We've got several LED tube and strip factories asking for a high-speed pick and place machine for their lines, and I want to build about 100 a year. Their standard panel is aluminium, 1,200 x 330 x 1.6 mm, scored across its middle 272 mm into strips 16 mm wide. The LEDs sit in straight rows, all facing the same way, and come on 8 mm tape. They also run boards down to 120 x 120 mm, 0.6 to 4 mm thick, with parts up to 4 mm high. They need 180,000 parts an hour on the standard panel, repeatable to 0.05 mm, shift after shift. We can buy the tape feeders.

It stands in an existing line. Boards come in at one end and leave at the other, 920 mm above the floor, with SMEMA signals to both neighbours. Keep it within 3.0 m along the line, 3.1 m across and 2.1 m high, counting the operator's screen wherever it swings, the signal lamp and any open covers. The floors limit us to 2,000 kg. There's 380 V three-phase at up to 6 kW, and air at 5 bar.

Operators change reels while it runs, so hands must not be able to reach the moving heads; work to ISO 13857. They also want to see what's going on inside, and to get a head's working parts out without stripping the machine. Build cost has to stay under €45,000 without feeders, so spend on speed only where it earns parts per hour. How you make it and who supplies it is up to you.

## Design

**Fifty parts a second**

180,000 parts an hour is 50 a second. A head with a dozen separately driven nozzles would have 0.24 s for a whole trip to the feeders and back, which is hopeless. But the panel is regular: 272 / 16 = 17 strips, with every LED facing the same way. So I pick a whole row of 17 at once and set it down at once, with nozzles and feeders both at 16 mm pitch. Nothing needs to rotate.

One head with two such rows carries 34 parts. Two heads alternate over the panel, so 68 parts land per cycle, and the target allows 68 x 3,600 / 180,000 = 1.36 s.

The next choice is what moves along the line. If the panel stood still, the bridge would have to carry the heads back to the feeders from up to 1.2 m away. Even at 3 m/s and 25 m/s² that is 0.52 s each way, and a bridge of some 300 kg would need 7.5 kN. So the bridge is fixed, the heads move only across and up and down, and the panel rides under them on a carriage.

That sets the length. The conveyor is 1,199 mm over its stop fingers and travels 1,470 mm. With 13 and 14 mm of room at the ends and two 2 mm skins, the table comes to 2,700 mm.

**Across the bridge**

Each side has a bank of 34 feeder stations in two groups, centred 505 and 785 mm from the middle. A head fills one row at the far group, steps 280 mm, fills the other and goes to the panel. At 3 m/s and 25 m/s² the three moves take 0.38 + 0.21 + 0.29 = 0.88 s.

A ball screw of 25 mm lead would have to turn at 7,200 rpm for that. Two belts would have to pass each other and would add stretch. Here the linear motor earns its price: both heads share one magnet track, and each reads the same 1 micron scale. A head of about 20 kg needs 500 N while it speeds up or brakes, for 0.69 s of each cycle. At 1.36 s that is 500 x √(0.69 / 1.36) = 356 N rms, against 400 N rated and 1,100 N peak.

The coil also pulls on the track with 3.3 kN, so the track is screwed down every 64 mm along both edges. Two size 20 rails, 190 mm apart, carry four blocks a head. The beam is a 200 x 250 x 10 steel tube on columns 2,110 mm apart. With both heads at its middle, 400 N x 2,110³ / (48 x 210,000 x 7.8 x 10⁷) gives 0.005 mm of sag.

At each end two hydraulic absorbers take 120 J. A runaway head brings 90 J, and its motor at peak force adds 1,100 N x 0.02 m = 22 J. That leaves 8 J on an estimated mass: over 21.7 kg a head needs bigger absorbers, so I must weigh one before release.

**Seventeen nozzles on one screw**

Sixty-eight Z motors would sink the cost and load the heads. Each row is instead a module on two miniature guides, lifted by one 200 W servo with a brake and a 12 x 10 ball screw. Speeding up 2 kg at 20 m/s² against gravity takes about 60 N; the drive gives 0.9 x 2π x 0.64 / 0.01 = 360 N. The surplus covers the rotor and coupling.

The spindles are hollow stainless 420, turned, hardened and ground to 5 mm. Each runs in sintered bushes and gives up to 8 mm on landing. The two 6061 guide bars have all 17 seats reamed in one set-up, together with the channel that keeps the collars from turning. Every nozzle has its own vacuum valve in a milled manifold, so one that misses its part can be shut off.

The rear module is the front one turned half round, which makes four of one assembly, but for the end that one plug sits at. With cover and cables off and eight screws out, the head's deck lifts off with motors and modules hanging on it.

**The panel's ride**

The carriage only steps between placements, so a second linear motor would be money wasted. A 750 W servo and a 25 x 25 screw give 0.9 x 2π x 2.4 / 0.025 = 540 N. The carriage and panel, about 40 kg, need 400 N at 10 m/s². Spinning up the 6.5 kg screw counts as 32 kg more, so speeding up takes at least 720 N of the 1,600 N peak.

The screw's length is the problem. 500 mm/s means 1,200 rpm. With a root of 21.9 mm and 1,763 mm between bearing centres, a screw fixed at one end and supported at the other whirls at about 1,330 rpm, and 80 % of that is 1,060. Fixed at both ends it whirls at 1,930, and 80 % of that is 1,540. So both ends get an angular contact pair in the same milled block. The screw is stretched by 0.04 mm, which covers 2 K of warming.

On the carriage, edge belts bring the board against two stop fingers. Air cylinders then press it up against fixed lips, so its top face lies at 927 mm whatever its thickness. Two rows of nozzles push down with 34 x 1.5 = 51 N, and the lifted parts and panel weigh about 100 N; the cylinders give 300 N at 3.5 bar. Two rails on magnets support the middle of thin boards. One side frame slides on two cross shafts, driven by two lead screws, to set the width.

**Steel, sheet and no tooling**

At 100 a year I avoid patterns and dies. A cast bed would damp better, but sawn 100 x 5 box tube needs no tooling. The base is welded, stress-relieved, and only then milled, with both rail seats cut in one clamping. The pads under the screw's bearings are welded on 2 mm too thick for this. Columns and beam are treated the same way.

The heads' plates are 6061, milled. Most covers are 2 mm DC01, laser cut and folded, with acrylic windows.

**Hands near the feeders**

The heads run right behind the feeder bays, too close for a light curtain alone to stop them in time. A clear polycarbonate skirt hangs from the front hood to 4 mm above the tapes and 7 mm round the table. Feeders slide in under it. A folded cover boxes in each bank, so an empty station leads nowhere, and the nozzles pick through slots 6 mm wide. A nozzle dipping into an empty station could still touch a finger, with 1.5 N of spring. So a bought blank, a feeder's housing without its motors, fills each one to within 2 mm of its neighbours, and reports to the backplane like a feeder. Between the two groups 10 mm stay open; ISO 13857 asks for 80 mm of depth behind such a slot, and the nozzles dip over 100 mm behind the skirt. While the backplane finds a station open, the controller keeps the row above it up. Switches interlock both hoods, and the skirt with the front one, and curtains behind the skirt are the second line.

**Cables, assembly and service**

Each head has an energy chain on top of the beam. A stepper and I/O node rides on the carriage, so its chain carries one cable and one hose. Drives, computer and vacuum pump sit in the base under screwed pans and hatch covers.

Assembly runs from the base and electrics to the Y axis, conveyor, banks and bridge. The heads' slides are built on short rails and run onto the beam from its end, which holds the air gap before coil meets magnet. Pillars, covers and hoods come last.

**Check against the brief**

- Output: missed; the rate while placing is still to be tested. Three strokes of 14 mm take 0.32 s, so motion alone needs 1.20 s, or 204,000 an hour at 380 N rms. The target leaves 0.16 s for gripping and settling. Both rows land together only if the LED spacing suits their 30 mm; otherwise a second stroke brings it below 161,000, a miss. So the module cheeks must be drilled to set the rows a whole number of the factory's LED spacings apart, with cover slots and cameras to match; the room for it has to be worked out. Each panel change adds about 7 s (2 out, 3 back, 2 in), so the shift average also misses on panels with fewer than about 3,000 parts, even with no time for gripping and settling, and on every panel if these take the whole 0.16 s. I see no cheap cure, so a question to the buyer: may a second machine share the work?
- Repeatability of 0.05 mm: missed for LEDs that lie loose in their pockets, to be tested for the axes. The carriage has no scale of its own, and one LED lying askew in its pocket can't be corrected. EIA-481 allows 0.5 mm of play there, so a way to centre the LEDs has to be worked out, and the carriage needs a scale if its screw proves too coarse.
- Life, shift after shift: not shown. At some 2,650 trips an hour for each head, it has to be worked out for chains, cables, spindle springs and bushes.
- Boards: met, 100 to 330 mm wide, up to 1,200 long and 0.6 to 4 thick, as the clamp lifts them from belts at 920 to lips at 927. Only the front rows reach the last 15 mm at the entry end. Under 268 mm wide, nozzles that would stand over a lip are pulled off by hand.
- Parts 4 mm high: met; carried, they clear placed ones by 6 mm.
- Line: met, belts at 920 mm, with a SMEMA socket at each end.
- Size: met. 2,700 mm long, or up to 3,000 with the tunnels; about 2,800 across at the screen's widest swing; 1,838 high at the lamp, with open hoods below that.
- Mass: met by estimate, 1,700 kg.
- Supply: met if a neutral is there for the 24 V supply; if not, that must be a 380 V type. The drives, pump and 24 V supply load the three phases with 9.3, 6.9 and 6.9 A, or 23.1 A x 219 V = 5.1 kVA, and the cylinders need no more than 5 bar.
- Hands: missed for the carriage, and for the heads while a feeder is out. The 520 x 70 board slots leave it within reach, so the line needs tunnels there. We must supply them, bolted on, with belts to carry a 120 mm board through. By ISO 13857 a mouth up to 20 mm high needs 120 mm of depth; board and parts are 8 mm high at most, and 150 mm is free at each end within the 3.0 m. How their belts are driven and follow the board's width has to be worked out. For the heads, one gap is left: a feeder taken out opens an 18 mm slot, which asks for 120 mm where the nozzles have 109. Only the ordinary controller keeps them up, so that hold must become a safety function.
- View and service: met, by the windows and the lift-off deck.
- Cost: not costed; quotes and shop hours must be added up against the €45,000 before release.

One risk stays open. Two heads meeting at 3 m/s each bring 180 J, and their motors up to 44 J more, to absorbers good for 120 J. The controller must keep them apart, but it may be what fails, so bigger absorbers or a separate speed limit have to be worked out.

I haven't drawn the tunnels or new cheeks yet; the model below still lacks them. I won't release it without the tunnels, nor build a head before I know its factory's LED spacing.

design.py (build123d, millimetres) builds the pieces and their assembly, and ends with product, the parts list, where each made piece names the folder of its shop programs. Its other words: bodies: what moves as one, the first standing still; joins: how the copies of a body hold; joints: a tree, each at 0 in the pose drawn; stops: copies that meet at the end of a range; loops: pins that close a linkage; couples: gears, screws, belts and cables; followers: pushed along until they touch; order: each copy with the way it comes from, and how far; show: about six seconds of the product at work; yearly: how many are made in a year; spec: the ratings, loads, sizes and flows of such a product; drives: what moves each axis; tools: tool points with their payload; harnesses: wires and cables with their ends, holds and runs, cut to length. Part 1 of 5:

FILE: design.py
"""LED pick and place machine: two heads on one bridge, four modules of 17 nozzles, a travelling board conveyor."""

import math
from collections import defaultdict, namedtuple

from build123d import *


# ---------------------------------------------------------------- sizes
# Covers. x runs along the bridge, y along the table; the pillars' fronts lie at y = 0.
SKIN, SKIRT, WAIST = 2, 125, 660
HALF_WIDTH, DEPTH, HEIGHT = 1150, 840, 1550
PILLAR_IN, PILLAR_TOP, PILLAR_RETURN, PILLAR_SEAM = 985, 1520, 80, 1490
TABLE_HALF, TABLE_MID = 330, -10
NOSE, CABINET = -1360, -1245  # the rear end is the front end turned about TABLE_MID
SIDE_LEAN, NOSE_RADIUS = 9, 50
RIM_FOOT, RIM_TOP, RIM_RADIUS, RIM_LEG = 940, 995, 45, 10
FRONT_RIM_END = 45
REAR_RIM_END = -815
SLOT_SIZE, SLOT_Z = (520, 70), 943
LID_WIDTH, LID_THICK, LID_CORNER = 440, 5, 30
FRONT_LID, FRONT_LIDS = 610, (-1005, -345)
REAR_LID, REAR_LIDS = 410, (-1105,)
VENT_SLOT, VENT_PITCH, VENT_ROW, VENT_TOP = (85, 8), 98, 32.5, 455
RECESS_X, RECESS_Z, RECESS_SIZE = -120, 320, (140, 110)
HOOD_HALF, HOOD_FOOT, HOOD_BACK, HOOD_RADIUS, HOOD_OPEN = 982, 1140, 286, 20, 60
WINDOW_X, WINDOW_Z, WINDOW_SIZE, GLAZING = 485, 1350, (890, 300), 4
SKYLIGHT_Y, SKYLIGHT_SIZE = 145, (890, 170)
HINGE_Y, HINGE_Z = HOOD_BACK + 2, HEIGHT + 5
RIB_IN, RIB_DEPTH = HOOD_HALF - 6, 32
STRUT_X, STRUT_FOOT, STRUT_HEAD, STRUT_OPEN, STRUT_STROKE = RIB_IN - 5.25, (55, 1190), (183, 1459), 420, 160
CURTAIN_AT, CURTAIN, BAY_CURTAIN_Z, BAY_CURTAIN, LENS_Y, REFLECTOR_Y = (21, 1065), 140, 960, 64, 10, 12
LID_SWITCH_X, LEDGE, GRIP = LID_WIDTH / 2, (32, 400), 25
GRIP_SCREWS, GRIP_SCREW_Z, GRIP_THREAD, GRIP_SLOT = (13, 155), HOOD_FOOT + 15, 12, (9, 5.5)  # count and pitch, height, depth
BIN_SECTION, BIN_HOOK_X, BIN_HOOK_Z, BIN_LIFT = [(-48, 667), (-38, 585, 16), (0, 585, 16), (0, WAIST)], 250, WAIST - 18, 12
STRIP_X, STRIP_Z, STRIP_SIZE = 1068, 1183, (85, 590)
STOP_Z, BUTTON_Z, PORT_Z = 1425, (1343, 1280, 1217, 1154, 920), (332, 272)
PANEL_HOLE = 22.3  # IEC 60947-5-1
TOWER_AT = (1075, 370)
SWIVEL_AT, ARM_Z, ARM = (1178, 70), 1210, 30
CLEVIS_Z, CLEVIS_NOSE = (1130, 1235), 16
STOP_STUD, STOP_STUD_X, DISC = 8, 25, 1.2
STRAP, STRAP_X, STRAP_HOLES = 6, 95, 160
CONSOLE_X, CONSOLE_HALF, CONSOLE_TOP, CONSOLE_KNEE, CONSOLE_FOOT = 243, 176, 1450, 1150, 1035
CONSOLE_BACK, CONSOLE_FACE, DESK, DESK_SLOPE = -ARM / 2 - STRAP, -75, 150, 33
SCREEN_Z, SCREEN_SIZE, TRAY_Z, CONDUIT_AT = 1302, (284, 216), 935, (SWIVEL_AT[1], 1072)

# Welded base
TUBE, TUBE_WALL = 100, 5
LOW, HIGH = SKIRT + TUBE / 2, WAIST - TUBE / 2
SPINE_X, END_X = TABLE_HALF - SKIN - TUBE / 2, HALF_WIDTH - SKIN - TUBE / 2
SPINE_HALF = TABLE_MID - CABINET - SKIN
WING_Y = (SKIN + TUBE / 2, DEPTH - SKIN - TUBE / 2)
END_Y = (TABLE_MID - SPINE_HALF + TUBE / 2, TABLE_MID + SPINE_HALF - TUBE / 2)
WING_LENGTH, WING_FOOT_X, PAD, PLATE = 816, 935, 170, 20
FLOOR_PLATE = 4
DECK, FLOOR = WAIST + PLATE, SKIRT + TUBE + FLOOR_PLATE
RISERS, CABLE_POST_X, HATCH_Y, HATCH_SIZE = ((990, 165), (990, 640)), 1030, 430, (440, 300)
COLUMN_SEAT, PAN_Z, PAN_RIM, PAN_HOLE, TRAY_HALF = DECK - 2, 572, 30, (10, 944), 32

# Profile rails: width, height, hole pitch, screw, counterbore, its depth; block height, gap, width, length, steel length, holes along and across, their depth
Guide = namedtuple("Guide", "w h pitch screw head sink top gap wide long steel along across deep")
RAIL20 = Guide(20, 17.5, 60, 5, 9.5, 8.5, 30, 4.6, 44, 77.5, 50.5, 36, 32, 6)
RAIL12 = Guide(12, 8, 25, 3, 6, 4.5, 13, 3, 27, 45.4, 32.4, 20, 20, 3.5)

# Ball screw drives. Along the screw from its shoulder: bearing pair, lock nut, coupling, motor.
Drive = namedtuple("Drive", "d lead thread journal bearing pair lock end tip coupling clamp bell flange pilot circle shaft reach body bolt pinch")
Y_DRIVE = Drive(25, 25, 1735, 20, 47, 28, 10, 17, 66, 40, (44, 94), 76, 80, 70, 90, 19, 35, 115, 6, (14, 7, 9))  # pinch: a clamp screw off the axis, from the coupling's end, and its counterbore
Z_DRIVE = Drive(12, 10, 78, 10, 26, 16, 8, 8, 40, 30, (26, 56), 56, 60, 50, 70, 14, 30, 98, 4, (10.5, 5, 6))
Nut = namedtuple("Nut", "d length flange thick flats circle angle bolt")
SPIGOT = 3  # of a motor bell, in the bore of its bearing pair
Y_NUT, Z_NUT = Nut(47, 57, 74, 12, 56, 60, 30, 6), Nut(24, 40, 40, 10, 30, 32, 45, 4)

# Board axis
Y_RAIL_X, Y_SEAT, Y_RAIL, Y_TRAVEL = 255, 708, 2260, 1470
CARRIAGE_Y, CARRIAGE_SIZE, BLOCK_Y = -750, (570, 760), 330
Y_MID = CARRIAGE_Y + Y_TRAVEL / 2
Y_SCREW_Z, Y_SHOULDER, Y_NUT_AT, BEARER_Y, BEARER_TOP = 696, 772, -30, (-1000, WING_Y[1]), 630
Y_TAIL, Y_FOOT_BOLTS = Y_SHOULDER - Y_DRIVE.thread, 8  # the screw's front shoulder; a bearing block's bolts, outboard of a shoulder
TAIL_CAP, TAIL_CAP_GAP = 6, 0.2
CARRIAGE_Z = Y_SEAT + RAIL20.top
CARRIAGE_TOP = CARRIAGE_Z + 15
BUFFER_RISE, BUFFER_SIZE = 37, (20, 15)

# Conveyor, about the carriage's middle. SMEMA: edge clearance 5, of which the belt carries 3.
BOARD_SIZE = (330, 1200, 1.6)
BELT_TOP, LIP_Z, PULLEY_D, PULLEY_Y = 920, 927, 24, 580
PULLEY_Z = BELT_TOP - 1 - PULLEY_D / 2
FRAME_IN = BOARD_SIZE[0] / 2 + 0.5
FRAME_OUT, LEDGE_X, FRAME_FOOT, FRAME_HALF = FRAME_IN + 10, FRAME_IN - 4, 884, 595
CROSS_Y, SHAFT_Z, LEAD_Z, POST_X, POST, SLIDER, NARROWING = 330, 870, 838, 215, 15, 30, 230
CLAMP_LIFT, BLADE_PIN_Y, BLADE_PIN_Z, LIFT_Y, LIFT_X = 6.5, 430, 908.5, 150, 130
CLAMP_RANGE, BLADE_LOW = (-CLAMP_LIFT, BOARD_SIZE[2]), 897
SUPPORT_X, SUPPORT_PARKED, POT_Y, POT = 55, (-131, -98.5), 190, (32, 7)
LIFT_Z = CARRIAGE_TOP + 55 + CLAMP_LIFT
STOPPER_AT, STOPPER_LIFT, BOARD_STOP = (143, 520, 847), 10, 600
FLARE, RAMP, REST_TOP = (10, 3), (120, 10), LIP_Z - BOARD_SIZE[2]  # lead-ins of frames and support rails

# Bridge
BEAM_FOOT, BEAM_TOP, BEAM_FRONT, BEAM_DEPTH, BEAM_HALF = 985, 1235, 292, 200, 1130
BEAM_Z, BEAM_Y, BEAM_BACK = (BEAM_FOOT + BEAM_TOP) / 2, BEAM_FRONT + BEAM_DEPTH / 2, BEAM_FRONT + BEAM_DEPTH
X_SEAT, X_RAIL, X_RAIL_Z, X_TRAVEL = 270, 1940, (BEAM_Z - 95, BEAM_Z + 95), 990
MAGNET_SEAT, MAGNET_SIZE, AIR_GAP, SCALE_Z = 282, (384, 96, 10), 0.8, BEAM_Z + 61
MAGNET_SCREWS = (6, 64, 82)  # pairs, their pitch along and across
Absorber = namedtuple("Absorber", "d pitch body stroke button")
ABSORBER, ABSORBER_Z, ABSORBER_BLOCK = Absorber(20, 1.5, 100, 20, 3), 84, (232, 53, 24)
COLUMN_X, COLUMN_TUBE, COLUMN_PLATE = 1055, (120, BEAM_DEPTH), (146, 320)

# Heads, about the plane between their two nozzle rows
HEAD_Y, HEAD_X = 120, {"left": -785, "right": 570}
HEAD_HALF, SIDE_IN, BACK_IN, BLOCK_X, LEAD_X = 167, 157, 108, 110, 48
HEAD_DECK, COVER_FRONT, COVER_TOP, PILOT_AT = 1160, -102, 1340, (135, 1252)
HEAD_FOOT, HEAD_TOP, COVER_HALF, DECK_EAR, HOLDER, HOLDER_AT, HEAD_GAP = BEAM_FOOT + 3, 1270, 154, 24, (46, 32, 42), (133, 150, 1254), 36
NOZZLES, PITCH, ROW_Y, TIP_Z, Z_RANGE = 17, 16, -15, 941, (-17, 6)
ROW = [PITCH * (k - NOZZLES // 2) for k in range(NOZZLES)]
NOZZLE, NOZZLE_D, NOZZLE_SOCKET, NOZZLE_THROAT = 16, 7, (5.02, 8), 9.5
SPINDLE, SPINDLE_D, JOURNAL, COLLAR, FLATS, RING_GROOVE = 85, 5, 4.99, (12, 4), 7.98, (3.7, 4, 5)
GUIDE_Z, GUIDE, CHANNEL, BUSH_FLANGE = (975, 1020), 16, (8, 9), 1
SCREW_Y, Z_BLOCK, YOKE_Z, Z_SHOULDER = -36, 1085, (1115, 1135), HEAD_DECK + 4
DECK_THICK, SHIM = Z_SHOULDER - HEAD_DECK + Z_DRIVE.pair + SPIGOT, 1
CHEEK_OUT = SIDE_IN - RAIL12.top - SHIM
CHEEK_IN = CHEEK_OUT - 8
MANIFOLD_Y, MANIFOLD_Z, VALVE_Z, GALLERY_Z, VALVE, INLET_X = (-78, -58), (1118, 1152), 1130, 1142, 16, 104
PORT_Y = sum(MANIFOLD_Y) / 2
SUPPLY_Y, OUTLET_Y = PORT_Y - 4, PORT_Y + 4
PCB = 1.6

# Energy chains: width, height, radius, link pitch
Chain = namedtuple("Chain", "w h r pitch")
X_CHAIN, X_CHAIN_Y, X_CHAIN_END, X_CHAIN_FAR = Chain(60, 40, 80, 40), 390, 300, 850
Y_CHAIN, Y_CHAIN_X, Y_CHAIN_Z, Y_CHAIN_ENDS, Y_CHAIN_BEND = Chain(46, 26, 50, 30), 150, 577, (-125, -820), -870

# Feeder banks, about their own middle. EIA-481: 8 mm tape.
BANK_X, BANK_HALF, GROUP_X, BANK_TOP, BANK_FRONT = 645, 295, 140, 845, -190
STATION_Y, LOCATOR, PIN_Z, LATCH_AT = 157, (276, 20, 75), (10, 65), (-150, 805)
CHUTE_FOOT, CHUTE_SLOPE, CHUTE_BACK = (16, DECK + 1), 28, 263
BACKPLANE_PLUG = (12, -18)
PLUG_Z = BANK_TOP + LOCATOR[2] / 2 + BACKPLANE_PLUG[1]
PARK_X = BANK_X + GROUP_X
X_END = PARK_X + 1  # a head meets its shock absorbers here, and has room for their stroke
CONTACTS, CONTACT_PITCH, CONTACT_STRIP, STANDOFF = 5, 2.54, 4, 6
BACKPLANE_SIZE, VALVE_BOARD_SIZE, IO_BOARD_SIZE = (276, 56), (292, 34), (220, 140)

# Guards in front of the heads, with openings to ISO 13857
GUARD_GAP, RIM_GAP, HOOD_SKIRT = 4, 7, 5
BANK_COVER_IN, BANK_COVER_Y, BANK_COVER_Z, BANK_COVER_LIP = GROUP_X + LOCATOR[0] / 2 + 1, (1, 186), LIP_Z + 2, 14
NOZZLE_SLOT, SLOT_WEB, SLOT_WEBS = 6, 8, (4, 3 * PITCH, GROUP_X + PITCH)  # the webs on each side, between stations: count, pitch, middle
FILLER, FILLER_FOOT, FILLER_SCREW_Z, REFLECTOR_NOTCH = 4, WAIST + 4, (690, 760), (12, 892)

S235, DC01, GALV, INOX = "mild steel S235", "steel DC01", "galvanised steel DX51D", "stainless steel 304"
ALU, ACRYLIC = "aluminium 6061-T6", "acrylic"
WHITE, BLUE, DARK, BLACK = "#f1f1ee paint", "#1257c4 paint", "#1c1c1e paint", "#18181a anodised aluminium"
CLEAR, BRUSHED, TINT = "anodised aluminium", "brushed stainless steel", "#2f7fe0 clear"

PRESS = 0.015  # a bearing's seat in aluminium, N7
THREAD = {3: 0.5, 4: 0.7, 5: 0.8, 6: 1, 8: 1.25, 10: 1.5, 12: 1.75, 14: 1.5, 20: 2.5}
FINE_THREADS = (14,)
CLEARANCE = {3: 3.4, 4: 4.5, 5: 5.5, 6: 6.6, 8: 9, 10: 11, 12: 13.5}
CLINCH = {4: 5.4, 5: 6.4}
# Head diameter, height and key
HEADS = {"Cap": {3: (5.5, 3, 2.5), 4: (7, 4, 3), 5: (8.5, 5, 4), 6: (10, 6, 5), 8: (13, 8, 6), 10: (16, 10, 8), 12: (18, 12, 10)},
         "Button": {3: (5.7, 1.65, 2), 4: (7.6, 2.2, 2.5), 5: (9.5, 2.75, 3), 6: (10.5, 3.3, 4), 8: (14, 4.4, 5)}}

# ---------------------------------------------------------------- features
RIGHT, LEFT, REAR, FRONT, UP, DOWN = (1, 0, 0), (-1, 0, 0), (0, 1, 0), (0, -1, 0), (0, 0, 1), (0, 0, -1)
ADD, CUT, KEEP, BOTH = Mode.ADD, Mode.SUBTRACT, Mode.INTERSECT, (-1, 1)
ALONG = {"x": RIGHT, "y": REAR, "z": UP}


def across(axis, level):
    """The sketch plane square to an axis: (y, z) for x, (x, z) for y, (x, y) for z."""
    return {"x": Plane.YZ.offset(level), "y": Plane.XZ.offset(-level), "z": Plane.XY.offset(level)}[axis]


def grid(du, dv, u=0, v=0):
    """The corners of a rectangle du x dv about (u, v); two points if a side is 0."""
    return sorted({(u + i * du / 2, v + j * dv / 2) for i in BOTH for j in BOTH})


def spaced(count, pitch, middle=0):
    return [middle + pitch * (k - (count - 1) / 2) for k in range(count)]


def box(x0, x1, y0, y1, z0, z1, mode=ADD):
    with Locations(((x0 + x1) / 2, (y0 + y1) / 2, (z0 + z1) / 2)):
        Box(abs(x1 - x0), abs(y1 - y0), abs(z1 - z0), mode=mode)


def rounds(axis, a, b, d, spots=((0, 0),), mode=ADD):
    """Circles, extruded from a to b."""
    with BuildSketch(across(axis, a)) as sketch:
        with Locations(*spots):
            Circle(d / 2)
    extrude(sketch.sketch, b - a, dir=ALONG[axis], mode=mode)


def pads(axis, a, b, size, r=0, spots=((0, 0),), mode=ADD):
    """Rectangles with corner radius r, or slots if r is half their width, extruded from a to b."""
    with BuildSketch(across(axis, a)) as sketch:
        with Locations(*spots):
            if 2 * r >= min(size):
                SlotOverall(max(size), min(size), rotation=90 * (size[1] > size[0]))
            elif r:
                RectangleRounded(*size, r)
            else:
                Rectangle(*size)
    extrude(sketch.sketch, b - a, dir=ALONG[axis], mode=mode)


def hexagon(a, b, flats, mode=ADD):
    with BuildSketch(across("z", a)) as sketch:
        RegularPolygon(flats / 2, 6, major_radius=False)
    extrude(sketch.sketch, b - a, dir=UP, mode=mode)


def outline(plane, points):
    """A sketch through corners (u, v) or (u, v, fillet radius)."""
    with BuildSketch(plane) as sketch:
        Polygon(*[p[:2] for p in points], align=None)
        for u, v, r in (p for p in points if len(p) == 3 and p[2]):
            fillet(sketch.vertices().sort_by_distance((u, v, 0))[0], r)
    return sketch.sketch


def prism(axis, a, b, points, mode=ADD):
    extrude(outline(across(axis, a), points), b - a, dir=ALONG[axis], mode=mode)


def turned(points, mode=ADD):
    """A half section (radius, z), revolved about z."""
    revolve(outline(Plane.XZ, points), Axis.Z, mode=mode)


def ring(a, b, outer, bore):
    turned([(bore / 2, a), (outer / 2, a), (outer / 2, b), (bore / 2, b)])


def folded(axis, a, b, path, t=SKIN):
    """Bent sheet from a to b. The metal lies left of the path; a third number is a bend's inside radius, else one thickness."""
    points = [Vector(*p[:2]) for p in path]
    runs = [(q - p).normalized() for p, q in zip(points, points[1:])]
    near, far = [], []
    for given, p, before, after in zip(path, points, runs[:1] + runs, runs + runs[-1:]):
        turn, r = before.cross(after).Z, given[2] if len(given) == 3 else t
        q = p + Vector(-before.Y - after.Y, before.X + after.X) * (t / (1 + before.dot(after)))
        radii = (0, 0) if abs(turn) < 1e-9 else (r + t, r) if turn > 0 else (r, r + t)
        near.append((p.X, p.Y, radii[0]))
        far.append((q.X, q.Y, radii[1]))
    prism(axis, a, b, near + far[::-1])


def tray(length, width, side, end, t=SKIN):
    """A floor on z = 0 with four flanges folded up, and relieved corners."""
    u, v, relief = length / 2, width / 2, 2 * t + 0.5
    folded("x", relief - u, u - relief, [(-v, side), (-v, 0), (v, 0), (v, side)], t)
    folded("y", relief - v, v - relief, [(-u, end), (-u, 0), (u, 0), (u, end)], t)


def vents(axis, a, b, middle, lead=1):
    """Six staggered rows of four slots."""
    spots = [(u, VENT_TOP - row * VENT_ROW) for row in range(6) for u in spaced(4, VENT_PITCH, middle + lead * (row % 2 - 0.5) * VENT_PITCH / 2)]
    pads(axis, a, b, VENT_SLOT, VENT_SLOT[1] / 2, spots, CUT)


def at(x=0, y=0, z=0, up=UP, right=None):
    """A place: where a piece's origin lies, and the ways that its z and x point."""
    return Location(Plane((x, y, z), x_dir=right or (REAR if abs(tuple(up)[0]) > 0.9 else RIGHT), z_dir=up))


def fixing_holes(name):
    """The clearance, tapped and reamed holes for every screw and dowel that the layout puts into this piece."""
    for kind in ("clear", "sink", "core", "tap", "ream"):
        holes = [h for h in HOLES[name] if h.kind == kind]
        for d, depth in sorted({(h.d, h.depth) for h in holes}):
            with Locations(*[at(*h.mouth, h.way) * at(z=depth / 2) for h in holes if (h.d, h.depth) == (d, depth)]):
                Cylinder(d / 2, depth + 0.02 * (kind == "clear"), mode=CUT)


# ---------------------------------------------------------------- parts list and layout
Bore = namedtuple("Bore", "kind d depth mouth way")
PIECES, MAKERS, PLACES, HOLES = {}, {}, defaultdict(list), defaultdict(list)
BODIES, JOINS, ORDER = defaultdict(list, frame=[]), [], []
JOINTS, DRIVES, COUPLES, FOLLOWERS, STOPS, LOOPS, TOOLS = [], [], [], [], [], [], []


def listed(name, entry):
    def enter(maker):
        PIECES[name], MAKERS[name] = entry, maker
        return maker
    return enter


def made(name, material, finish, **more):
    return listed(name, {"folder": name.lower().replace(" ", "_"), "material": material, "finish": finish, **more})


def bought(name, sold_as, finish=None, grams=None, material="steel", **more):
    return listed(name, {"bought": sold_as, **({"finish": finish} if finish else {}), **({"grams": grams, "material": material} if grams else {}), **more})


def thread(d, pitch, a, b, male=True):
    return [{"male": male, "d": d, "pitch": pitch, "from": [0, 0, a], "to": [0, 0, b]}]


def numbers(vector, digits=3):
    return tuple(round(v, digits) + 0.0 for v in vector)


def point_in(frame, point):
    return numbers((frame * Location(tuple(point))).position)


def way_in(frame, way):
    return numbers((frame * Location(tuple(way))).position - frame.position, 6)


def piece_of(copy):
    return copy.rpartition("-")[0]


def place_of(copy):
    return PLACES[piece_of(copy)][int(copy.rpartition("-")[2]) - 1]


def placed(name, shape):
    return [place * shape for place in PLACES[name]]


def steps_with(copy, steps=ORDER):
    """The list of steps, of the machine or of a sub-assembly, that puts a copy."""
    if any(copy in step.get("put", ()) for step in steps):
        return steps
    return next(filter(None, (steps_with(copy, step["steps"]) for step in steps if "steps" in step)), None)


def step_of(copy, steps):
    return next(k for k, step in enumerate(steps) if copy in step.get("put", ()))


class Bench:
    """Lays out a sub-assembly in its own coordinates, on one body, in the order of assembly."""

    def __init__(self, frame=Location(), body="frame", steps=ORDER):
        self.frame, self.body, self.steps = frame, body, steps

    def on(self, body=None, place=Location()):
        return Bench(self.frame * place, body or self.body, self.steps)

    def aside(self):
        return Bench(self.frame, self.body, [])

    def step(self, copies, way=UP, travel=60, **more):
        self.steps.append({"put": list(copies), "from": way_in(self.frame, way), "travel": travel, **more})

    def take(self, name, group, way=UP, travel=60):
        self.steps.append({"group": name, "steps": group.steps})
        self.step(["@" + name], way, travel)

    def add(self, name, place=Location()):
        PLACES[name].append(self.frame * place)
        BODIES[self.body].append(f"{name}-{len(PLACES[name])}")
        return BODIES[self.body][-1]

    def put(self, name, place=Location(), way=UP, travel=60, **joins):
        return self.row(name, [place], way, travel, **joins)[0]

    def row(self, name, places, way=UP, travel=60, **joins):
        copies = [self.add(name, place) for place in places]
        self.step(copies, way, travel)
        for how, others in joins.items():
            JOINS.extend([copy, other, how] for copy in copies for other in ([others] if isinstance(others, str) else others))
        return copies

    def bore(self, copy, kind, d, depth, mouth, way):
        own = place_of(copy).inverse() * self.frame
        hole = Bore(kind, d, round(depth, 2), point_in(own, mouth), way_in(own, way))
        if hole not in HOLES[piece_of(copy)]:
            HOLES[piece_of(copy)].append(hole)

    def screw(self, d, length, spots, way, through, into, head="Cap", sunk=0, wall=0, lift=0, deep=0):
        """Screws from `way` into spots on the face of `into`; on heads, carriage, rails and guards they are set with medium threadlocker.
        through: (copy, thickness) from that face outward. wall: tapped right through, or with clinch nuts if it is thinner than the screw.
        deep: the depth of a thread that screws of several lengths share."""
        name, out, grip, thin = f"{head} screw M{d}x{length}", Vector(way), sum(t for _, t in through), 0 < wall < d
        PIECES[name] = {"bought": f"{'ISO4762' if head == 'Cap' else 'ISO7380'} M{d}x{length}", **({"finish": "zinc steel"} if head == "Button" else {})}
        tapped = deep or math.ceil(length - grip + sunk + 1.5 * THREAD[d])
        for spot in map(Vector, spots):
            level = 0
            for copy, thickness in through:
                level += thickness
                self.bore(copy, "clear", CLEARANCE[d], thickness, spot + out * level, -out)
            if sunk:
                self.bore(through[-1][0], "sink", HEADS[head][d][0] + 1, sunk, spot + out * grip, -out)
            self.bore(into, *(("clear", CLINCH[d]) if thin else ("tap", d)), wall or tapped, spot, -out)
            if not wall and "folder" in PIECES[piece_of(into)]:
                self.bore(into, "core", round(d - THREAD[d], 2), math.ceil(tapped + 2 * THREAD[d]), spot, -out)
        if thin:
            press, steps = self.aside(), steps_with(into) or steps_with(into, self.steps)
            press.row(f"Clinch nut M{d}", [at(*(Vector(spot) - out * wall), -out) for spot in spots], -out, 8, press=into)
            steps.insert(step_of(into, steps) + 1, *press.steps)
        return self.row(name, [at(*(Vector(spot) + out * (grip - sunk)), way) for spot in spots], way, length + sunk + lift + 2)

    def dowel(self, d, length, spots, way, into, other, depth):
        """Dowels pressed half their length into one copy, which is reamed `depth` deep; `other`, a (copy, thickness), is located on them."""
        for spot in spots:
            self.bore(into, "ream", d, depth, spot, -Vector(way))
            self.bore(other[0], "ream", d, other[1], Vector(spot) + Vector(way) * other[1], -Vector(way))
        return self.row(f"Dowel {d}x{length}", [at(*(Vector(spot) - Vector(way) * length / 2), way) for spot in spots], way, length + other[1], press=into)

    def joint(self, kind, moves, point, axis, span=None, **more):
        """A joint from this body to the body of the joint's name, whose bench it gives."""
        JOINTS.append({"name": moves, "type": kind, "on": self.body, "moves": moves, "at": point_in(self.frame, point),
                       "axis": way_in(self.frame, axis), **({"range": list(span)} if span else {}), **more})
        return self.on(moves)


def drive(joint, by, rated, peak, speed, brake=False):
    DRIVES.append({"joint": joint, "by": list(by), "rated": rated, "peak": peak, "speed": speed, "brake": brake})


# ---------------------------------------------------------------- standard parts
def make_screw(head, d, length):
    wide, high, key = HEADS[head][d]
    crown = [(wide / 2, high - d / 10), (wide / 2 - d / 10, high)] if head == "Cap" else [(wide / 2, 0.15 * high), (0.42 * wide, 0.55 * high), (0.22 * wide, high)]
    with BuildPart() as part:
        turned([(0, -length), (0.38 * d, -length), (d / 2, 0.12 * d - length), (d / 2, 0), (wide / 2, 0), *crown, (0, high)])
        hexagon(0.45 * high, high, key, CUT)
    return part.part


def clinch_nut(d):
    shank = CLINCH[d] / 2 + 0.04
    turned([(d / 2, -1.9), (shank, -1.9), (shank, 0), (shank + 1.2, 0), (shank + 1.2, 2.2), (d / 2, 2.2)])


def rail_section(g, length, play=0, mode=ADD):
    w, neck = g.w / 2 + play, 0.38 * g.w + play
    half = [(w, -play), (w, 0.45 * g.h), (neck, 0.62 * g.h), (w, 0.8 * g.h), (w, g.h + play)]
    prism("x", -length / 2, length / 2, half + [(-u, v) for u, v in half[::-1]], mode)


def rail_holes(g, length):
    return spaced(int((length - 10) // g.pitch) + 1, g.pitch)


def profile_rail(g, length):
    rail_section(g, length)
    with Locations(*[(x, 0, g.h) for x in rail_holes(g, length)]):
        CounterBoreHole(g.screw / 2 + 0.25, g.head / 2, g.sink)


def guide_block(g):
    pads("z", g.gap, g.top, (g.steel, g.wide))
    pads("z", g.gap, g.top - 1, (g.long, g.wide - 1))  # end caps with wipers
    rail_section(g, g.long, 0.1, CUT)


def ball_screw(s):
    """The shoulder lies on z = 0, the thread below, journal and drive end above."""
    turned([(0, -s.thread), (s.d / 2, -s.thread), (s.d / 2, 0), (s.journal / 2, 0), (s.journal / 2, s.pair + s.lock + 1), (s.end / 2, s.pair + s.lock + 1),
            (s.end / 2, s.tip - 0.5), (s.end / 2 - 0.5, s.tip), (0, s.tip)])


def ball_nut(n, s):
    rounds("z", 0, n.thick, n.flange)
    pads("z", 0, n.thick, (n.flange + 2, n.flats), mode=KEEP)
    rounds("z", n.thick - n.length, 0, n.d - 0.04)
    rounds("z", -n.length, n.thick, s.d + 0.1, mode=CUT)


def pinch_screws(s, zero=0):
    off, inset, _ = s.pinch
    return [(off, s.clamp[0] + inset - zero), (off, s.clamp[1] - inset - zero)]


def coupling(s):
    a, b = s.clamp
    middle, r = (a + b) / 2, s.coupling / 2
    turned([(s.end / 2, a), (r, a), (r, middle - 2), (r - 3, middle - 2), (r - 3, middle + 2), (r, middle + 2), (r, b), (s.shaft / 2, b), (s.shaft / 2, middle - 0.5), (s.end / 2, middle - 0.5)])
    rounds("x", 0.35 * r, r, s.pinch[2], pinch_screws(s), CUT)


def motor_bell(s):
    """Its foot seats flat on the housing; the spigot centres it in the bearings' bore and nips their outer rings by 0.02.
    Its mouth takes the motor's pilot, and a key hole lies in line with each clamp screw of the coupling."""
    pads("z", SPIGOT, s.bell, (s.flange, s.flange), 4)
    rounds("z", 0, SPIGOT, s.bearing - 0.03)
    rounds("z", 0, s.bell, s.bearing - 5, mode=CUT)
    rounds("z", 9, s.bell, s.pilot - 10, mode=CUT)
    rounds("z", s.bell - 4, s.bell, s.pilot, mode=CUT)
    rounds("x", -s.flange, s.flange, s.pinch[2] + 2, pinch_screws(s, s.pair), CUT)


def servo_case(s):
    pads("z", 0, 8, (s.flange, s.flange), 4)
    h, c = s.flange / 2, s.flange / 3.4
    prism("z", 8, s.body - 20, [(h, c - h), (h, h - c), (h - c, h), (c - h, h), (-h, h - c), (-h, c - h), (c - h, -h), (h - c, -h)])
    rounds("z", s.body - 20, s.body, s.flange - 4)  # encoder cap
    rounds("z", -3, 0, s.pilot - 0.04)
    rounds("z", -3, s.body - 25, s.shaft + 0.1, mode=CUT)


@bought("Clinch nut M4", "self-clinching nut M4 for 2 mm sheet, knurled", "zinc steel", threads=thread(4, 0.7, -1.9, 2.2, False))
def make_clinch_nut_m4():
    with BuildPart() as part:
        clinch_nut(4)
    return part.part


@bought("Clinch nut M5", "self-clinching nut M5 for 2 mm sheet, knurled", "zinc steel", threads=thread(5, 0.8, -1.9, 2.2, False))
def make_clinch_nut_m5():
    with BuildPart() as part:
        clinch_nut(5)
    return part.part


@bought("Dowel 8x32", "ISO2338 8x32")
def make_dowel_8x32():
    # m6, for reamed holes; drawn at its nominal size
    with BuildPart() as part:
        turned([(0, 0), (3.2, 0), (4, 0.8), (4, 31.2), (3.2, 32), (0, 32)])
    return part.part


@bought("Dowel 3x12", "ISO2338 3x12")
def make_dowel_3x12():
    # m6, for reamed holes; drawn at its nominal size
    with BuildPart() as part:
        turned([(0, 0), (1.2, 0), (1.5, 0.3), (1.5, 11.7), (1.2, 12), (0, 12)])
    return part.part


@bought("Lock nut M4", "ISO10511 M4")
def make_lock_nut_m4():
    with BuildPart() as part:
        hexagon(0, 5, 7)
        turned([(2, 0), (3.5, 0), (4.05, 0.4), (4.05, 2.8), (3.5, 3.2), (3.3, 3.2), (3.3, 4.5), (2.8, 5), (2, 5)], KEEP)
    return part.part


@bought("Set screw M5x10", "ISO4026 M5x10")
def make_set_screw_m5x10():
    with BuildPart() as part:
        turned([(0, -10), (1.9, -10), (2.5, -9.4), (2.5, 0), (0, 0)])
        hexagon(-2.5, 0, 2.5, CUT)
    return part.part


@bought("Set screw M3x5", "ISO4026 M3x5")
def make_set_screw_m3x5():
    with BuildPart() as part:
        turned([(0, -5), (1.1, -5), (1.5, -4.6), (1.5, 0), (0, 0)])
        hexagon(-1.5, 0, 1.5, CUT)
    return part.part


@bought("Buffer", "rubber end buffer 20 x 15, stud M6 x 10", "black rubber", 12, "rubber", threads=thread(6, 1, 0, -10))
def make_buffer():
    with BuildPart() as part:
        turned([(0, -10), (3, -10), (3, 0), (BUFFER_SIZE[0] / 2, 0), (BUFFER_SIZE[0] / 2, BUFFER_SIZE[1], 3), (0, BUFFER_SIZE[1])])
    return part.part


@made("Stop block", ALU, BLACK)
def make_stop_block():
    # Carries a buffer over the end of a rail
    with BuildPart() as part:
        pads("x", -30, 0, (40, 48), 0, [(0, 24)])
        fixing_holes("Stop block")
    return part.part


@bought("Tie saddle", "heavy-duty cable tie saddle 36 x 12, for two M4 screws", "black plastic", 2, "PA6")
def make_tie_saddle():
    with BuildPart() as part:
        pads("z", 0, 3, (12, 36), 3)
        pads("z", 3, 6, (12, 16))
        box(-4, 4, -8, 8, 2.5, 4.3, CUT)
        fixing_holes("Tie saddle")
    return part.part


def lay_saddle(b, place, host, wall=0):
    """The strain relief of a moving loom, which runs along x over z = 0."""
    b = b.on(place=place)
    saddle = b.put("Tie saddle", travel=30)
    b.screw(4, 10, [(0, y, 0) for y in (-13, 13)], UP, [(saddle, 3)], host, "Button", wall=wall, lift=20)
    return saddle


def lay_rail(b, name, g, length, seat, bolt, wall=0):
    """A rail along x on z = 0, with a screw in every hole."""
    rail = b.put(name, travel=30)
    b.screw(g.screw, bolt, [(x, 0, 0) for x in rail_holes(g, length)], UP, [(rail, g.h - g.sink)], seat, wall=wall, lift=g.sink)
    return rail


def lay_stop(b, seat, wall=0):
    """A buffer that faces +x from the origin."""
    unit = b.aside()
    block = unit.put("Stop block")
    unit.bore(block, "tap", 6, 12, (0, 0, BUFFER_RISE), LEFT)
    unit.bore(block, "core", 5, 15, (0, 0, BUFFER_RISE), LEFT)
    buffer = unit.put("Buffer", at(0, 0, BUFFER_RISE, RIGHT), RIGHT, 15)
    b.take(block.lower(), unit)
    b.screw(8, 60, [(-9, y, 0) for y in (-11, 11)], UP, [(block, 48)], seat, wall=wall)
    return buffer


def nut_bolts(n):
    return grid(n.circle * math.cos(math.radians(n.angle)), n.circle * math.sin(math.radians(n.angle)))


def flange_bolts(s):
    side = s.circle * math.sqrt(0.5)
    return [(x, y, s.pair + SPIGOT) for x, y in grid(side, side)]


def lay_pair(b, axis, s, rotor):
    """A bearing pair and its lock nut, along z from a ball screw's shoulder."""
    spin = b.on(rotor)
    b.step([b.add(f"{axis} bearing outer"), spin.add(f"{axis} bearing inner")], UP, s.tip + 5)
    spin.put(f"{axis} lock nut", at(z=s.pair), UP, s.tip)


def lay_servo(b, axis, s, rotor, screw, housing, bolt, wall=0):
    """Bearings, lock nut, bell, coupling and motor, along z from a ball screw's shoulder."""
    spin, face = b.on(rotor), s.pair + s.bell
    lay_pair(b, axis, s, rotor)
    bell = b.put(f"{axis} motor bell", at(z=s.pair), UP, s.tip)
    clutch = spin.put(f"{axis} coupling", travel=s.bell, clamp=screw)
    motor = [b.add(f"{axis} servo", at(z=face)), spin.add(f"{axis} servo shaft", at(z=face))]
    b.step(motor, UP, s.reach + 5)
    JOINS.append([clutch, motor[1], "clamp"])
    b.screw(s.bolt, bolt, flange_bolts(s), UP, [(bell, s.bell - SPIGOT), (motor[0], 8)], housing, wall=wall)
    return motor


# ---------------------------------------------------------------- welded base
def box_tube(length, size=(TUBE, TUBE), wall=TUBE_WALL):
    """EN 10219 hollow section along x."""
    pads("x", -length / 2, length / 2, size, 2 * wall)
    pads("x", -length / 2, length / 2, (size[0] - 2 * wall, size[1] - 2 * wall), wall, mode=CUT)


def vented_tube(length, size=(TUBE, TUBE), wall=TUBE_WALL):
    box_tube(length, size, wall)
    rounds("z", 0, size[1], 6, mode=CUT)


@made("Long tube", S235, DARK)
def make_long_tube():
    # Runs the length of the table
    with BuildPart() as part:
        box_tube(2 * SPINE_HALF)
        fixing_holes("Long tube")
    return part.part


@made("Cross tube", S235, DARK)
def make_cross_tube():
    # Between the long tubes
    with BuildPart() as part:
        vented_tube(2 * SPINE_X - TUBE)
        fixing_holes("Cross tube")
    return part.part


@made("Wing tube", S235, DARK)
def make_wing_tube():
    # From the table out to a pillar
    with BuildPart() as part:
        box_tube(WING_LENGTH)
        fixing_holes("Wing tube")
    return part.part


@made("End tube", S235, DARK)
def make_end_tube():
    # Between the wing tubes, inside a pillar
    with BuildPart() as part:
        vented_tube(WING_Y[1] - WING_Y[0] - TUBE)
        fixing_holes("End tube")
    return part.part


@made("Frame post", S235, DARK)
def make_frame_post():
    # Between the lower and the upper tubes
    with BuildPart() as part:
        vented_tube(HIGH - LOW - TUBE)
    return part.part


@made("Foot pad", S235, DARK)
def make_foot_pad():
    # Tapped for a foot, flush with the frame's corner.
    with BuildPart() as part:
        pads("z", -PLATE, 0, (PAD, PAD), 4, [((PAD - TUBE) / 2, (PAD - TUBE) / 2)])
        fixing_holes("Foot pad")
    return part.part


def wing_deck(s):
    middle = s * 739
    pads("z", -PLATE, 0, (808, 780), 10, [(middle, DEPTH / 2)])
    rounds("z", -PLATE, 0, 110, [(s * x, y) for x, y in RISERS], CUT)
    pads("z", -PLATE, 0, HATCH_SIZE, 40, [(s * BANK_X, HATCH_Y)], CUT)
    rounds("z", -PLATE, 0, 6.6, grid(600, WING_Y[1] - WING_Y[0], middle, DEPTH / 2), CUT)  # held down by these for milling, and plug-welded
    pads("z", COLUMN_SEAT - DECK, 0, [v + 6 for v in COLUMN_PLATE], 10, [(s * COLUMN_X, BEAM_Y)], CUT)  # the column's seat


@made("Wing deck", S235, DARK)
def make_wing_deck():
    # Carries a column and a feeder bank; the head's cables rise through it
    with BuildPart() as part:
        wing_deck(1)
        fixing_holes("Wing deck")
    return part.part


@made("Wing deck left", S235, DARK)
def make_wing_deck_left():
    # Its mirror image
    with BuildPart() as part:
        wing_deck(-1)
        fixing_holes("Wing deck left")
    return part.part


@made("Hatch cover", GALV, "zinc steel")
def make_hatch_cover():
    # Shuts a deck over the head's drive, but for a cable way beside it
    with BuildPart() as part:
        pads("z", 0, SKIN, (HATCH_SIZE[0] - 30, HATCH_SIZE[1] + 40), 8)
        fixing_holes("Hatch cover")
    return part.part


# Between the upper tubes, three screwed pans part the electrics from the work space, and catch what falls: x and y from and to
WELL = Y_RAIL_X - 41  # they pass between the rail bars
PANS = {"Front pan": (-WELL, Y_CHAIN_X - TRAY_HALF - 1, BEARER_Y[0], WING_Y[0]), "Middle pan": (-WELL, WELL, *WING_Y), "Rear pan": (-WELL, WELL, WING_Y[1], END_Y[1])}


def pan(name):
    x0, x1, y0, y1 = PANS[name]
    tray(x1 - x0, y1 - y0 - TUBE, PAN_RIM, PAN_RIM)
    fixing_holes(name)


@made("Front pan", GALV, "zinc steel")
def make_front_pan():
    with BuildPart() as part:
        pan("Front pan")
    return part.part


@made("Middle pan", GALV, "zinc steel")
def make_middle_pan():
    with BuildPart() as part:
        pan("Middle pan")
    return part.part


@made("Rear pan", GALV, "zinc steel")
def make_rear_pan():
    with BuildPart() as part:
        pan("Rear pan")
    return part.part


@bought("Pan grommet", "cable grommet 40 x 32, for 2 mm sheet", "black rubber", 5, "rubber")
def make_pan_grommet():
    with BuildPart() as part:
        turned([(16, -4), (22, -4), (22, -2), (20, -2), (20, 0), (22, 0), (22, 2), (16, 2)])
    return part.part


@made("Rail bar", S235, DARK)
def make_rail_bar():
    # Seat and shoulder of a Y rail, milled after welding
    with BuildPart() as part:
        box(-1170, 1170, -40, 40, WAIST - Y_SEAT, 0)
        box(-Y_RAIL / 2 + 10, Y_RAIL / 2 - 10, -40, -RAIL20.w / 2, 0, 2)
        fixing_holes("Rail bar")
    return part.part


@made("Screw pad", S235, DARK)
def make_screw_pad():
    # Under a bearing block of the Y screw
    with BuildPart() as part:
        pads("z", 0, PLATE, (170, 70), 5)
        fixing_holes("Screw pad")
    return part.part


@made("Chain tray", DC01, DARK)
def make_chain_tray():
    # The Y chain lies in it
    with BuildPart() as part:
        folded("y", BEARER_Y[0] + TUBE / 2, SKIN, [(-TRAY_HALF, 22), (-TRAY_HALF, -3), (TRAY_HALF, -3), (TRAY_HALF, 22)], 3)
        pads("z", -3, 0, (36, 90), 8, [(0, -53)], CUT)
        fixing_holes("Chain tray")
    return part.part


@made("Table floor", GALV, "zinc steel")
def make_table_floor():
    # Mounting plate for the electrics
    with BuildPart() as part:
        pads("z", -FLOOR_PLATE, 0, (440, 2390), 6, [(0, TABLE_MID)])
        fixing_holes("Table floor")
    return part.part


@made("Wing floor", GALV, "zinc steel")
def make_wing_floor():
    # Mounting plate for a head's drive
    with BuildPart() as part:
        pads("z", -FLOOR_PLATE, 0, (530, 790), 6)
        fixing_holes("Wing floor")
    return part.part


@bought("Foot", "levelling foot M20 x 120, pad 120, 20 kN", "blackened steel", 1150, threads=thread(20, 2.5, 60, 165))
def make_foot():
    with BuildPart() as part:
        turned([(0, 0), (60, 0), (60, 10, 3), (24, 38, 8), (18, 46), (10, 46), (10, 164), (9, 165), (0, 165)])
        hexagon(46, 60, 30)
    return part.part


@bought("Foot nut", "ISO4032 M20", "zinc steel")
def make_foot_nut():
    with BuildPart() as part:
        hexagon(0, 18, 30)
        turned([(10, 0), (15, 0), (17.4, 1.9), (17.4, 16.1), (15, 18), (10, 18)], KEEP)
    return part.part


def lay_base(b):
    """The frame is welded from rough pieces and stress-relieved at 600 C. Only then are its seats milled and its holes drilled, as on the columns and the beam."""
    n = {}
    wing_x = TABLE_HALF - SKIN + WING_LENGTH / 2
    post_y = (END_Y[0], BEARER_Y[0], -480, *WING_Y, END_Y[1])
    for z in (LOW, HIGH):
        for s in BOTH:
            below = [n["post", s, y] for y in post_y] if z == HIGH else []
            n["long", s, z] = b.put("Long tube", at(s * SPINE_X, TABLE_MID, z, (0, 0, s), REAR), travel=120, weld=below)
        for y in (*END_Y, WING_Y[0], *((-480, WING_Y[1]) if z == LOW else BEARER_Y)):
            level = BEARER_TOP - TUBE / 2 if z == HIGH and y in BEARER_Y else z
            n["cross", y, z] = b.put("Cross tube", at(0, y, level, DOWN, LEFT if y > 0 else RIGHT), travel=150, weld=[n["long", s, z] for s in BOTH])
        for s in BOTH:
            for y in WING_Y:
                below = [n["corner", s, y]] if z == HIGH else []
                up = (0, 0, s if y < DEPTH / 2 else -s)
                n["wing", s, y, z] = b.put("Wing tube", at(s * wing_x, y, z, up, (s, 0, 0)), travel=120, weld=[n["long", s, z], *below])
            n["end", s, z] = b.put("End tube", at(s * END_X, DEPTH / 2, z, DOWN, (0, s, 0)), travel=120, weld=[n["wing", s, y, z] for y in WING_Y])
            if z == LOW:
                for y in post_y:
                    n["post", s, y] = b.put("Frame post", at(s * SPINE_X, y, (LOW + HIGH) / 2, (-s, 0, 0), UP), weld=n["long", s, z])
                for y in WING_Y:
                    n["corner", s, y] = b.put("Frame post", at(s * WING_FOOT_X, y, (LOW + HIGH) / 2, (-s, 0, 0), UP), weld=n["wing", s, y, z])
    feet = []
    for s in BOTH:
        for x, y in [(SPINE_X, y) for y in (*END_Y, WING_Y[0])] + [(WING_FOOT_X, y) for y in WING_Y]:
            tube = n["long", s, LOW] if x == SPINE_X else n["wing", s, y, LOW]
            inward = {(-1, True): RIGHT, (1, True): REAR, (1, False): LEFT, (-1, False): FRONT}[s, y < DEPTH / 2]
            pad = b.put("Foot pad", at(s * x, y, SKIRT, UP, inward), DOWN, 30, weld=tube)
            b.bore(pad, "tap", 20, PLATE, (s * x, y, SKIRT), DOWN)
            b.bore(tube, "clear", 24, TUBE_WALL, (s * x, y, SKIRT), UP)
            feet.append((s * x, y))
        n["deck", s] = b.put("Wing deck" if s > 0 else "Wing deck left", at(z=DECK), weld=[n["wing", s, y, HIGH] for y in WING_Y])
        n["bar", s] = b.put("Rail bar", at(s * Y_RAIL_X, Y_MID, Y_SEAT, UP, (0, s, 0)), weld=n["long", s, HIGH])
    for y, middle in zip(BEARER_Y, (Y_TAIL - Y_FOOT_BOLTS, Y_SHOULDER + Y_FOOT_BOLTS)):
        n["pad", y] = b.put("Screw pad", at(0, middle, BEARER_TOP), weld=n["cross", y, HIGH])
    n["tray"] = b.put("Chain tray", at(Y_CHAIN_X, 0, Y_CHAIN_Z), travel=150, weld=[n["cross", y, HIGH] for y in (BEARER_Y[0], WING_Y[0])])
    for k, (x, y) in enumerate(feet, 1):
        foot = b.aside()
        foot.put("Foot", at(x, y))
        foot.put("Foot nut", at(x, y, SKIRT - PLATE - 18), travel=90)
        b.take(f"foot {k}", foot, DOWN, 70)
    n["floor", 0] = b.put("Table floor", at(z=FLOOR), FRONT, 2400)
    for y in (*END_Y, -480, *WING_Y):
        b.screw(5, 10, [(x, y, FLOOR - FLOOR_PLATE) for x in (-190, 190)], UP, [(n["floor", 0], FLOOR_PLATE)], n["cross", y, LOW], "Button", wall=TUBE_WALL, lift=4)
    for s in BOTH:
        n["floor", s] = b.put("Wing floor", at(s * 606, DEPTH / 2, FLOOR, UP, (s, 0, 0)), FRONT, 850)
        for y in WING_Y:
            b.screw(5, 10, [(s * x, y, FLOOR - FLOOR_PLATE) for x in (386, 826)], UP, [(n["floor", s], FLOOR_PLATE)], n["wing", s, y, LOW], "Button", wall=TUBE_WALL)
    return n


def lay_pans(b, n):
    for name, (x0, x1, y0, y1) in PANS.items():
        sheet = b.put(name, at((x0 + x1) / 2, (y0 + y1) / 2, PAN_Z), DOWN if y0 < 0 else UP, 100)
        for y, e in ((y0, 1), (y1, -1)):
            b.screw(5, 10, [(x, y + e * TUBE / 2, PAN_Z + 18) for x in (-100, 100)], (0, e, 0), [(sheet, SKIN)], n["cross", y, HIGH], "Button", wall=TUBE_WALL)
    b.bore(sheet, "clear", 40, SKIN, (*PAN_HOLE, PAN_Z), UP)
    b.put("Pan grommet", at(*PAN_HOLE, PAN_Z + SKIN), UP, 10, snap=sheet)
    for s in BOTH:
        cover = b.put("Hatch cover", at(s * (BANK_X + 30), HATCH_Y, DECK))
        b.screw(5, 10, [(x, y, DECK) for x, y in grid(340, HATCH_SIZE[1] + 20, s * (BANK_X + 30), HATCH_Y)], UP, [(cover, SKIN)], n["deck", s], "Button")


# ---------------------------------------------------------------- board axis
Y_GUIDE = "profile rail 20, 2260 long, with two sealed carriages, 17.8 kN"
Y_SCREW = "ball screw and nut 25 x 25, thread 1735 long, 16.6 kN"
Y_PAIR = "angular contact bearing pair 7204 DB 2RS, 20 x 47 x 28"
Y_SERVO = "AC servo motor 750 W, 2.4 N m, 80 flange, absolute encoder"
Y_JOURNAL = Y_DRIVE.pair + Y_DRIVE.lock + 1


@bought("Y rail", Y_GUIDE, "ground steel", 4990)
def make_y_rail():
    with BuildPart() as part:
        profile_rail(RAIL20, Y_RAIL)
    return part.part


@bought("Y block", Y_GUIDE, "ground steel", 300)
def make_y_block():
    with BuildPart() as part:
        guide_block(RAIL20)
        fixing_holes("Y block")
    return part.part


@bought("Y screw", Y_SCREW, "bright steel", 6500, threads=thread(20, 1, Y_DRIVE.pair, Y_JOURNAL) + thread(20, 1, -Y_DRIVE.thread - Y_DRIVE.pair, -Y_DRIVE.thread - Y_JOURNAL))
def make_y_screw():
    # Fixed at both ends, each in a bearing pair under a lock nut, so that it doesn't whirl.
    with BuildPart() as part:
        ball_screw(Y_DRIVE)
        rounds("z", -Y_DRIVE.thread - Y_JOURNAL, -Y_DRIVE.thread, Y_DRIVE.journal)
    return part.part


@bought("Y nut", Y_SCREW, "grey steel", 660)
def make_y_nut():
    with BuildPart() as part:
        ball_nut(Y_NUT, Y_DRIVE)
        fixing_holes("Y nut")
    return part.part


@bought("Y bearing outer", Y_PAIR, "ground steel", 150)
def make_y_bearing_outer():
    with BuildPart() as part:
        ring(0, Y_DRIVE.pair, Y_DRIVE.bearing, 30.1)
    return part.part

@bought("Y bearing inner", Y_PAIR, "ground steel", 70)
def make_y_bearing_inner():
    with BuildPart() as part:
        ring(0, Y_DRIVE.pair, 30, Y_DRIVE.journal)
    return part.part


@bought("Y lock nut", "bearing lock nut M20 x 1", "blackened steel", 35, threads=thread(20, 1, 0, Y_DRIVE.lock, False))
def make_y_lock_nut():
    with BuildPart() as part:
        ring(0, Y_DRIVE.lock, 32, Y_DRIVE.journal)
        pads("z", 0, Y_DRIVE.lock, (4, 4), 0, grid(32, 0), CUT)
    return part.part


@bought("Y coupling", "double disc coupling 40 x 50, clamp hubs 17 and 19, 10 N m", "aluminium", 140, "aluminium")
def make_y_coupling():
    with BuildPart() as part:
        coupling(Y_DRIVE)
    return part.part


@bought("Y servo", Y_SERVO, "black paint", 2420)
def make_y_servo():
    with BuildPart() as part:
        servo_case(Y_DRIVE)
        fixing_holes("Y servo")
    return part.part


@bought("Y servo shaft", Y_SERVO, "bright steel", 280)
def make_y_servo_shaft():
    with BuildPart() as part:
        rounds("z", -Y_DRIVE.reach, Y_DRIVE.body - 25.1, Y_DRIVE.shaft)
    return part.part


@made("Y motor bell", ALU, CLEAR)
def make_y_motor_bell():
    # Between the fixed bearing and the motor
    with BuildPart() as part:
        motor_bell(Y_DRIVE)
        fixing_holes("Y motor bell")
    return part.part


def pillow(a, b):
    foot = BEARER_TOP + PLATE - Y_SCREW_Z
    prism("y", a, b, [(-70, foot), (70, foot), (70, foot + 25), (42, foot + 25, 6), (42, 39, 4), (-42, 39, 4), (-42, foot + 25, 6), (-70, foot + 25)])


@made("Y bearing block", ALU, CLEAR)
def make_y_bearing_block():
    # One at each end of the screw; its lip takes the screw's thrust and tension
    with BuildPart() as part:
        pillow(-12, Y_DRIVE.pair + SPIGOT)
        rounds("y", 0, Y_DRIVE.pair + SPIGOT, Y_DRIVE.bearing, mode=CUT)
        rounds("y", -12, 0, Y_DRIVE.bearing - 7, mode=CUT)
        fixing_holes("Y bearing block")
    return part.part


@made("Y tail cap", ALU, CLEAR)
def make_y_tail_cap():
    # Its spigot clamps the outer rings of the front pair, and its flange stays clear of the block; a socket reaches the lock nut through it
    with BuildPart() as part:
        pads("z", -TAIL_CAP, 0, (Y_DRIVE.flange, Y_DRIVE.flange), 4)
        rounds("z", 0, SPIGOT + TAIL_CAP_GAP, Y_DRIVE.bearing - 0.5)
        rounds("z", -TAIL_CAP, SPIGOT + TAIL_CAP_GAP, Y_DRIVE.bearing - 6, mode=CUT)
        fixing_holes("Y tail cap")
    return part.part


@made("Y nut housing", ALU, CLEAR)
def make_y_nut_housing():
    # Hangs under the carriage
    with BuildPart() as part:
        box(-45, 45, -45, 0, -32, CARRIAGE_Z - Y_SCREW_Z)
        rounds("y", -45, 0, Y_NUT.d, mode=CUT)
        fixing_holes("Y nut housing")
    return part.part


@made("Carriage plate", ALU, BLACK)
def make_carriage_plate():
    # Rides on the four Y blocks
    with BuildPart() as part:
        pads("z", 0, CARRIAGE_TOP - CARRIAGE_Z, CARRIAGE_SIZE, 10)
        pads("z", 0, 20, (280, 130), 25, grid(0, 540), CUT)
        pads("z", 0, 20, (100, 190), 25, [(-120, 0)], CUT)
        pads("z", 0, 20, (50, 80), 20, [(Y_CHAIN_X + 35, 10)], CUT)
        fixing_holes("Carriage plate")
    return part.part


# ---------------------------------------------------------------- conveyor
WIDTH_MOTOR = "stepper motor NEMA 17, 0.4 N m, 1.5 A, with lead screw Tr8 x 2, 420 long, end turned to 5, and nut"
BELT_MOTOR = "stepper motor NEMA 17, 40 long, 0.4 N m, 1.5 A, D shaft 5"
CLAMP_CYLINDER = "compact air cylinder 25 x 10, ISO 21287, spring return"
STOP_CYLINDER = "compact air cylinder 16 x 10, ISO 21287, spring return, non-rotating"


def stepper(shaft):
    """NEMA 17: pilot 22, M3 on a square of 31."""
    pads("z", -40, 0, (42, 42), 5)
    rounds("z", 0, 2, 21.96)
    rounds("z", -30, 2, shaft + 0.1, mode=CUT)


def cylinder_body(side, length, rod):
    pads("z", 0, length, (side, side), 4)
    rounds("z", 6, length, rod + 0.1, mode=CUT)


def conveyor_frame(s):
    """A side frame with the ledge that its belt runs on; its mouth is flared."""
    prism("x", s * FRAME_IN, s * FRAME_OUT, [(-FRAME_HALF, FRAME_FOOT, 18), (FRAME_HALF + 7, FRAME_FOOT, 3), (FRAME_HALF + 7, LIP_Z, 3), (-FRAME_HALF, LIP_Z, 6)])
    pads("x", s * LEDGE_X, s * FRAME_IN, (2 * PULLEY_Y - 50, 21), 4, [(0, BELT_TOP - 11.5)])
    rounds("x", s * FRAME_IN, s * FRAME_OUT, 22.5, [(PULLEY_Y, PULLEY_Z)], CUT)
    prism("z", FRAME_FOOT, LIP_Z, [(s * FRAME_IN, -FRAME_HALF), (s * (FRAME_IN + FLARE[1]), -FRAME_HALF), (s * FRAME_IN, FLARE[0] - FRAME_HALF)], CUT)


def conveyor_post(top, seat):
    prism("x", 0, POST, [(-30, CARRIAGE_TOP), (30, CARRIAGE_TOP), (30, top, 8), (-30, top, 8)])
    rounds("x", 0, POST, 16, [(0, SHAFT_Z)], CUT)
    rounds("x", 0, POST, seat, [(0, LEAD_Z)], CUT)


def board_rest(thick, leg, leg_y, foot, top):
    """An edge under the board, on two legs that reach down between the cross shafts. top: its outline from the rear end round to the front end."""
    near, far = leg_y - leg / 2, leg_y + leg / 2
    half = [(near, BLADE_LOW, 4), (near, foot, 4), (far, foot, 4), (far, BLADE_LOW, 4)]
    prism("x", -thick / 2, thick / 2, half + top + [(-p[0], *p[1:]) for p in half[::-1]])


def pulley(bore, hub, length):
    """The belt runs between the frame at z = 0 and a low flange."""
    r = PULLEY_D / 2
    turned([(bore / 2, 0.3), (r, 0.3), (r, 3.6), (r + 0.7, 3.6), (r + 0.7, 4.8), (hub / 2, 4.8), (hub / 2, length - 0.5), (hub / 2 - 0.5, length), (bore / 2, length)])


@made("Fixed frame", ALU, BLACK)
def make_fixed_frame():
    with BuildPart() as part:
        conveyor_frame(-1)
        fixing_holes("Fixed frame")
    return part.part


@made("Moving frame", ALU, BLACK)
def make_moving_frame():
    with BuildPart() as part:
        conveyor_frame(1)
        fixing_holes("Moving frame")
    return part.part


@made("Board lip", INOX, BRUSHED)
def make_board_lip():
    # The board's upper face is clamped against it.
    with BuildPart() as part:
        pads("z", 0, 2, (15.5, 2 * PULLEY_Y), 2, [(FRAME_OUT - 7.75, 0)])
        fixing_holes("Board lip")
    return part.part


@made("Clamp blade", INOX, BRUSHED)
def make_clamp_blade():
    # Stands on the lift table at any width, and raises the board's edge
    with BuildPart() as part:
        end = PULLEY_Y - PULLEY_D / 2 - 3
        board_rest(2, 24, 230, LIFT_Z + 6, [(end, BLADE_LOW, 4), (end, REST_TOP, 2), (-end, REST_TOP, 2), (-end, BLADE_LOW, 4)])
        pads("x", -1, 1, (5.4, 6 + CLAMP_RANGE[1] - CLAMP_RANGE[0]), 2.7, grid(2 * BLADE_PIN_Y, 0, 0, BLADE_PIN_Z - sum(CLAMP_RANGE) / 2), CUT)
    return part.part


@made("Support rail", ALU, CLEAR)
def make_support_rail():
    # Keeps a thin board from sagging, up to the stop; a 0.5 board hangs 5.4 low as it comes in, and rides up the ramp.
    # Set on the lift table by hand to suit the width
    with BuildPart() as part:
        end, under = BOARD_STOP - 5, STOPPER_AT[1] - 25
        nose = [(under - 15, BLADE_LOW, 4), (under, REST_TOP - 12, 4), (end, REST_TOP - 12, 2), (end, REST_TOP, 2)]
        board_rest(8, 40, POT_Y, LIFT_Z + 6 + POT[1], nose + [(RAMP[0] - end, REST_TOP), (-end, REST_TOP - RAMP[1], 2), (-end, BLADE_LOW, 4)])
        fixing_holes("Support rail")
    return part.part


@bought("Pot magnet", "ferrite pot magnet 32 x 7, stud M4 x 8, 80 N", "zinc steel", 30, threads=thread(4, 0.7, 0, 8))
def make_pot_magnet():
    with BuildPart() as part:
        turned([(0, -POT[1]), (POT[0] / 2, -POT[1]), (POT[0] / 2, 0, 1.5), (2, 0), (2, 8), (0, 8)])
    return part.part


@bought("Blade screw", "shoulder screw 5 x 2.3, M4 x 8", "stainless steel", 2, threads=thread(4, 0.7, 0, -8))
def make_blade_screw():
    with BuildPart() as part:
        turned([(0, -8), (2, -8), (2, 0), (2.48, 0), (2.48, 2.3), (4.5, 2.3), (4.5, 5), (0, 5)])
        hexagon(3, 5, 2.5, CUT)
    return part.part


@made("Motor post", ALU, BLACK)
def make_motor_post():
    # Holds a cross shaft, the fixed frame and the motor of a lead screw.
    with BuildPart() as part:
        conveyor_post(915, 22)
        fixing_holes("Motor post")
    return part.part


@made("Bearing post", ALU, BLACK)
def make_bearing_post():
    # Holds the far ends of a cross shaft and a lead screw.
    with BuildPart() as part:
        conveyor_post(SHAFT_Z + 22, 16 - PRESS)
        fixing_holes("Bearing post")
    return part.part


@bought("Stop collar", "clamp collar 16 x 26 x 10", "blackened steel", 25)
def make_stop_collar():
    with BuildPart() as part:
        ring(0, 10, 26, 15.96)
    return part.part


@made("Width slider", ALU, BLACK)
def make_width_slider():
    # Carries the moving frame along a cross shaft.
    with BuildPart() as part:
        pads("x", 0, SLIDER, (60, 92), 8, [(0, SHAFT_Z - 1)])
        rounds("x", 0, SLIDER, 28, [(0, SHAFT_Z)], CUT)
        rounds("x", 0, SLIDER, 10.5, [(0, LEAD_Z)], CUT)
        fixing_holes("Width slider")
    return part.part
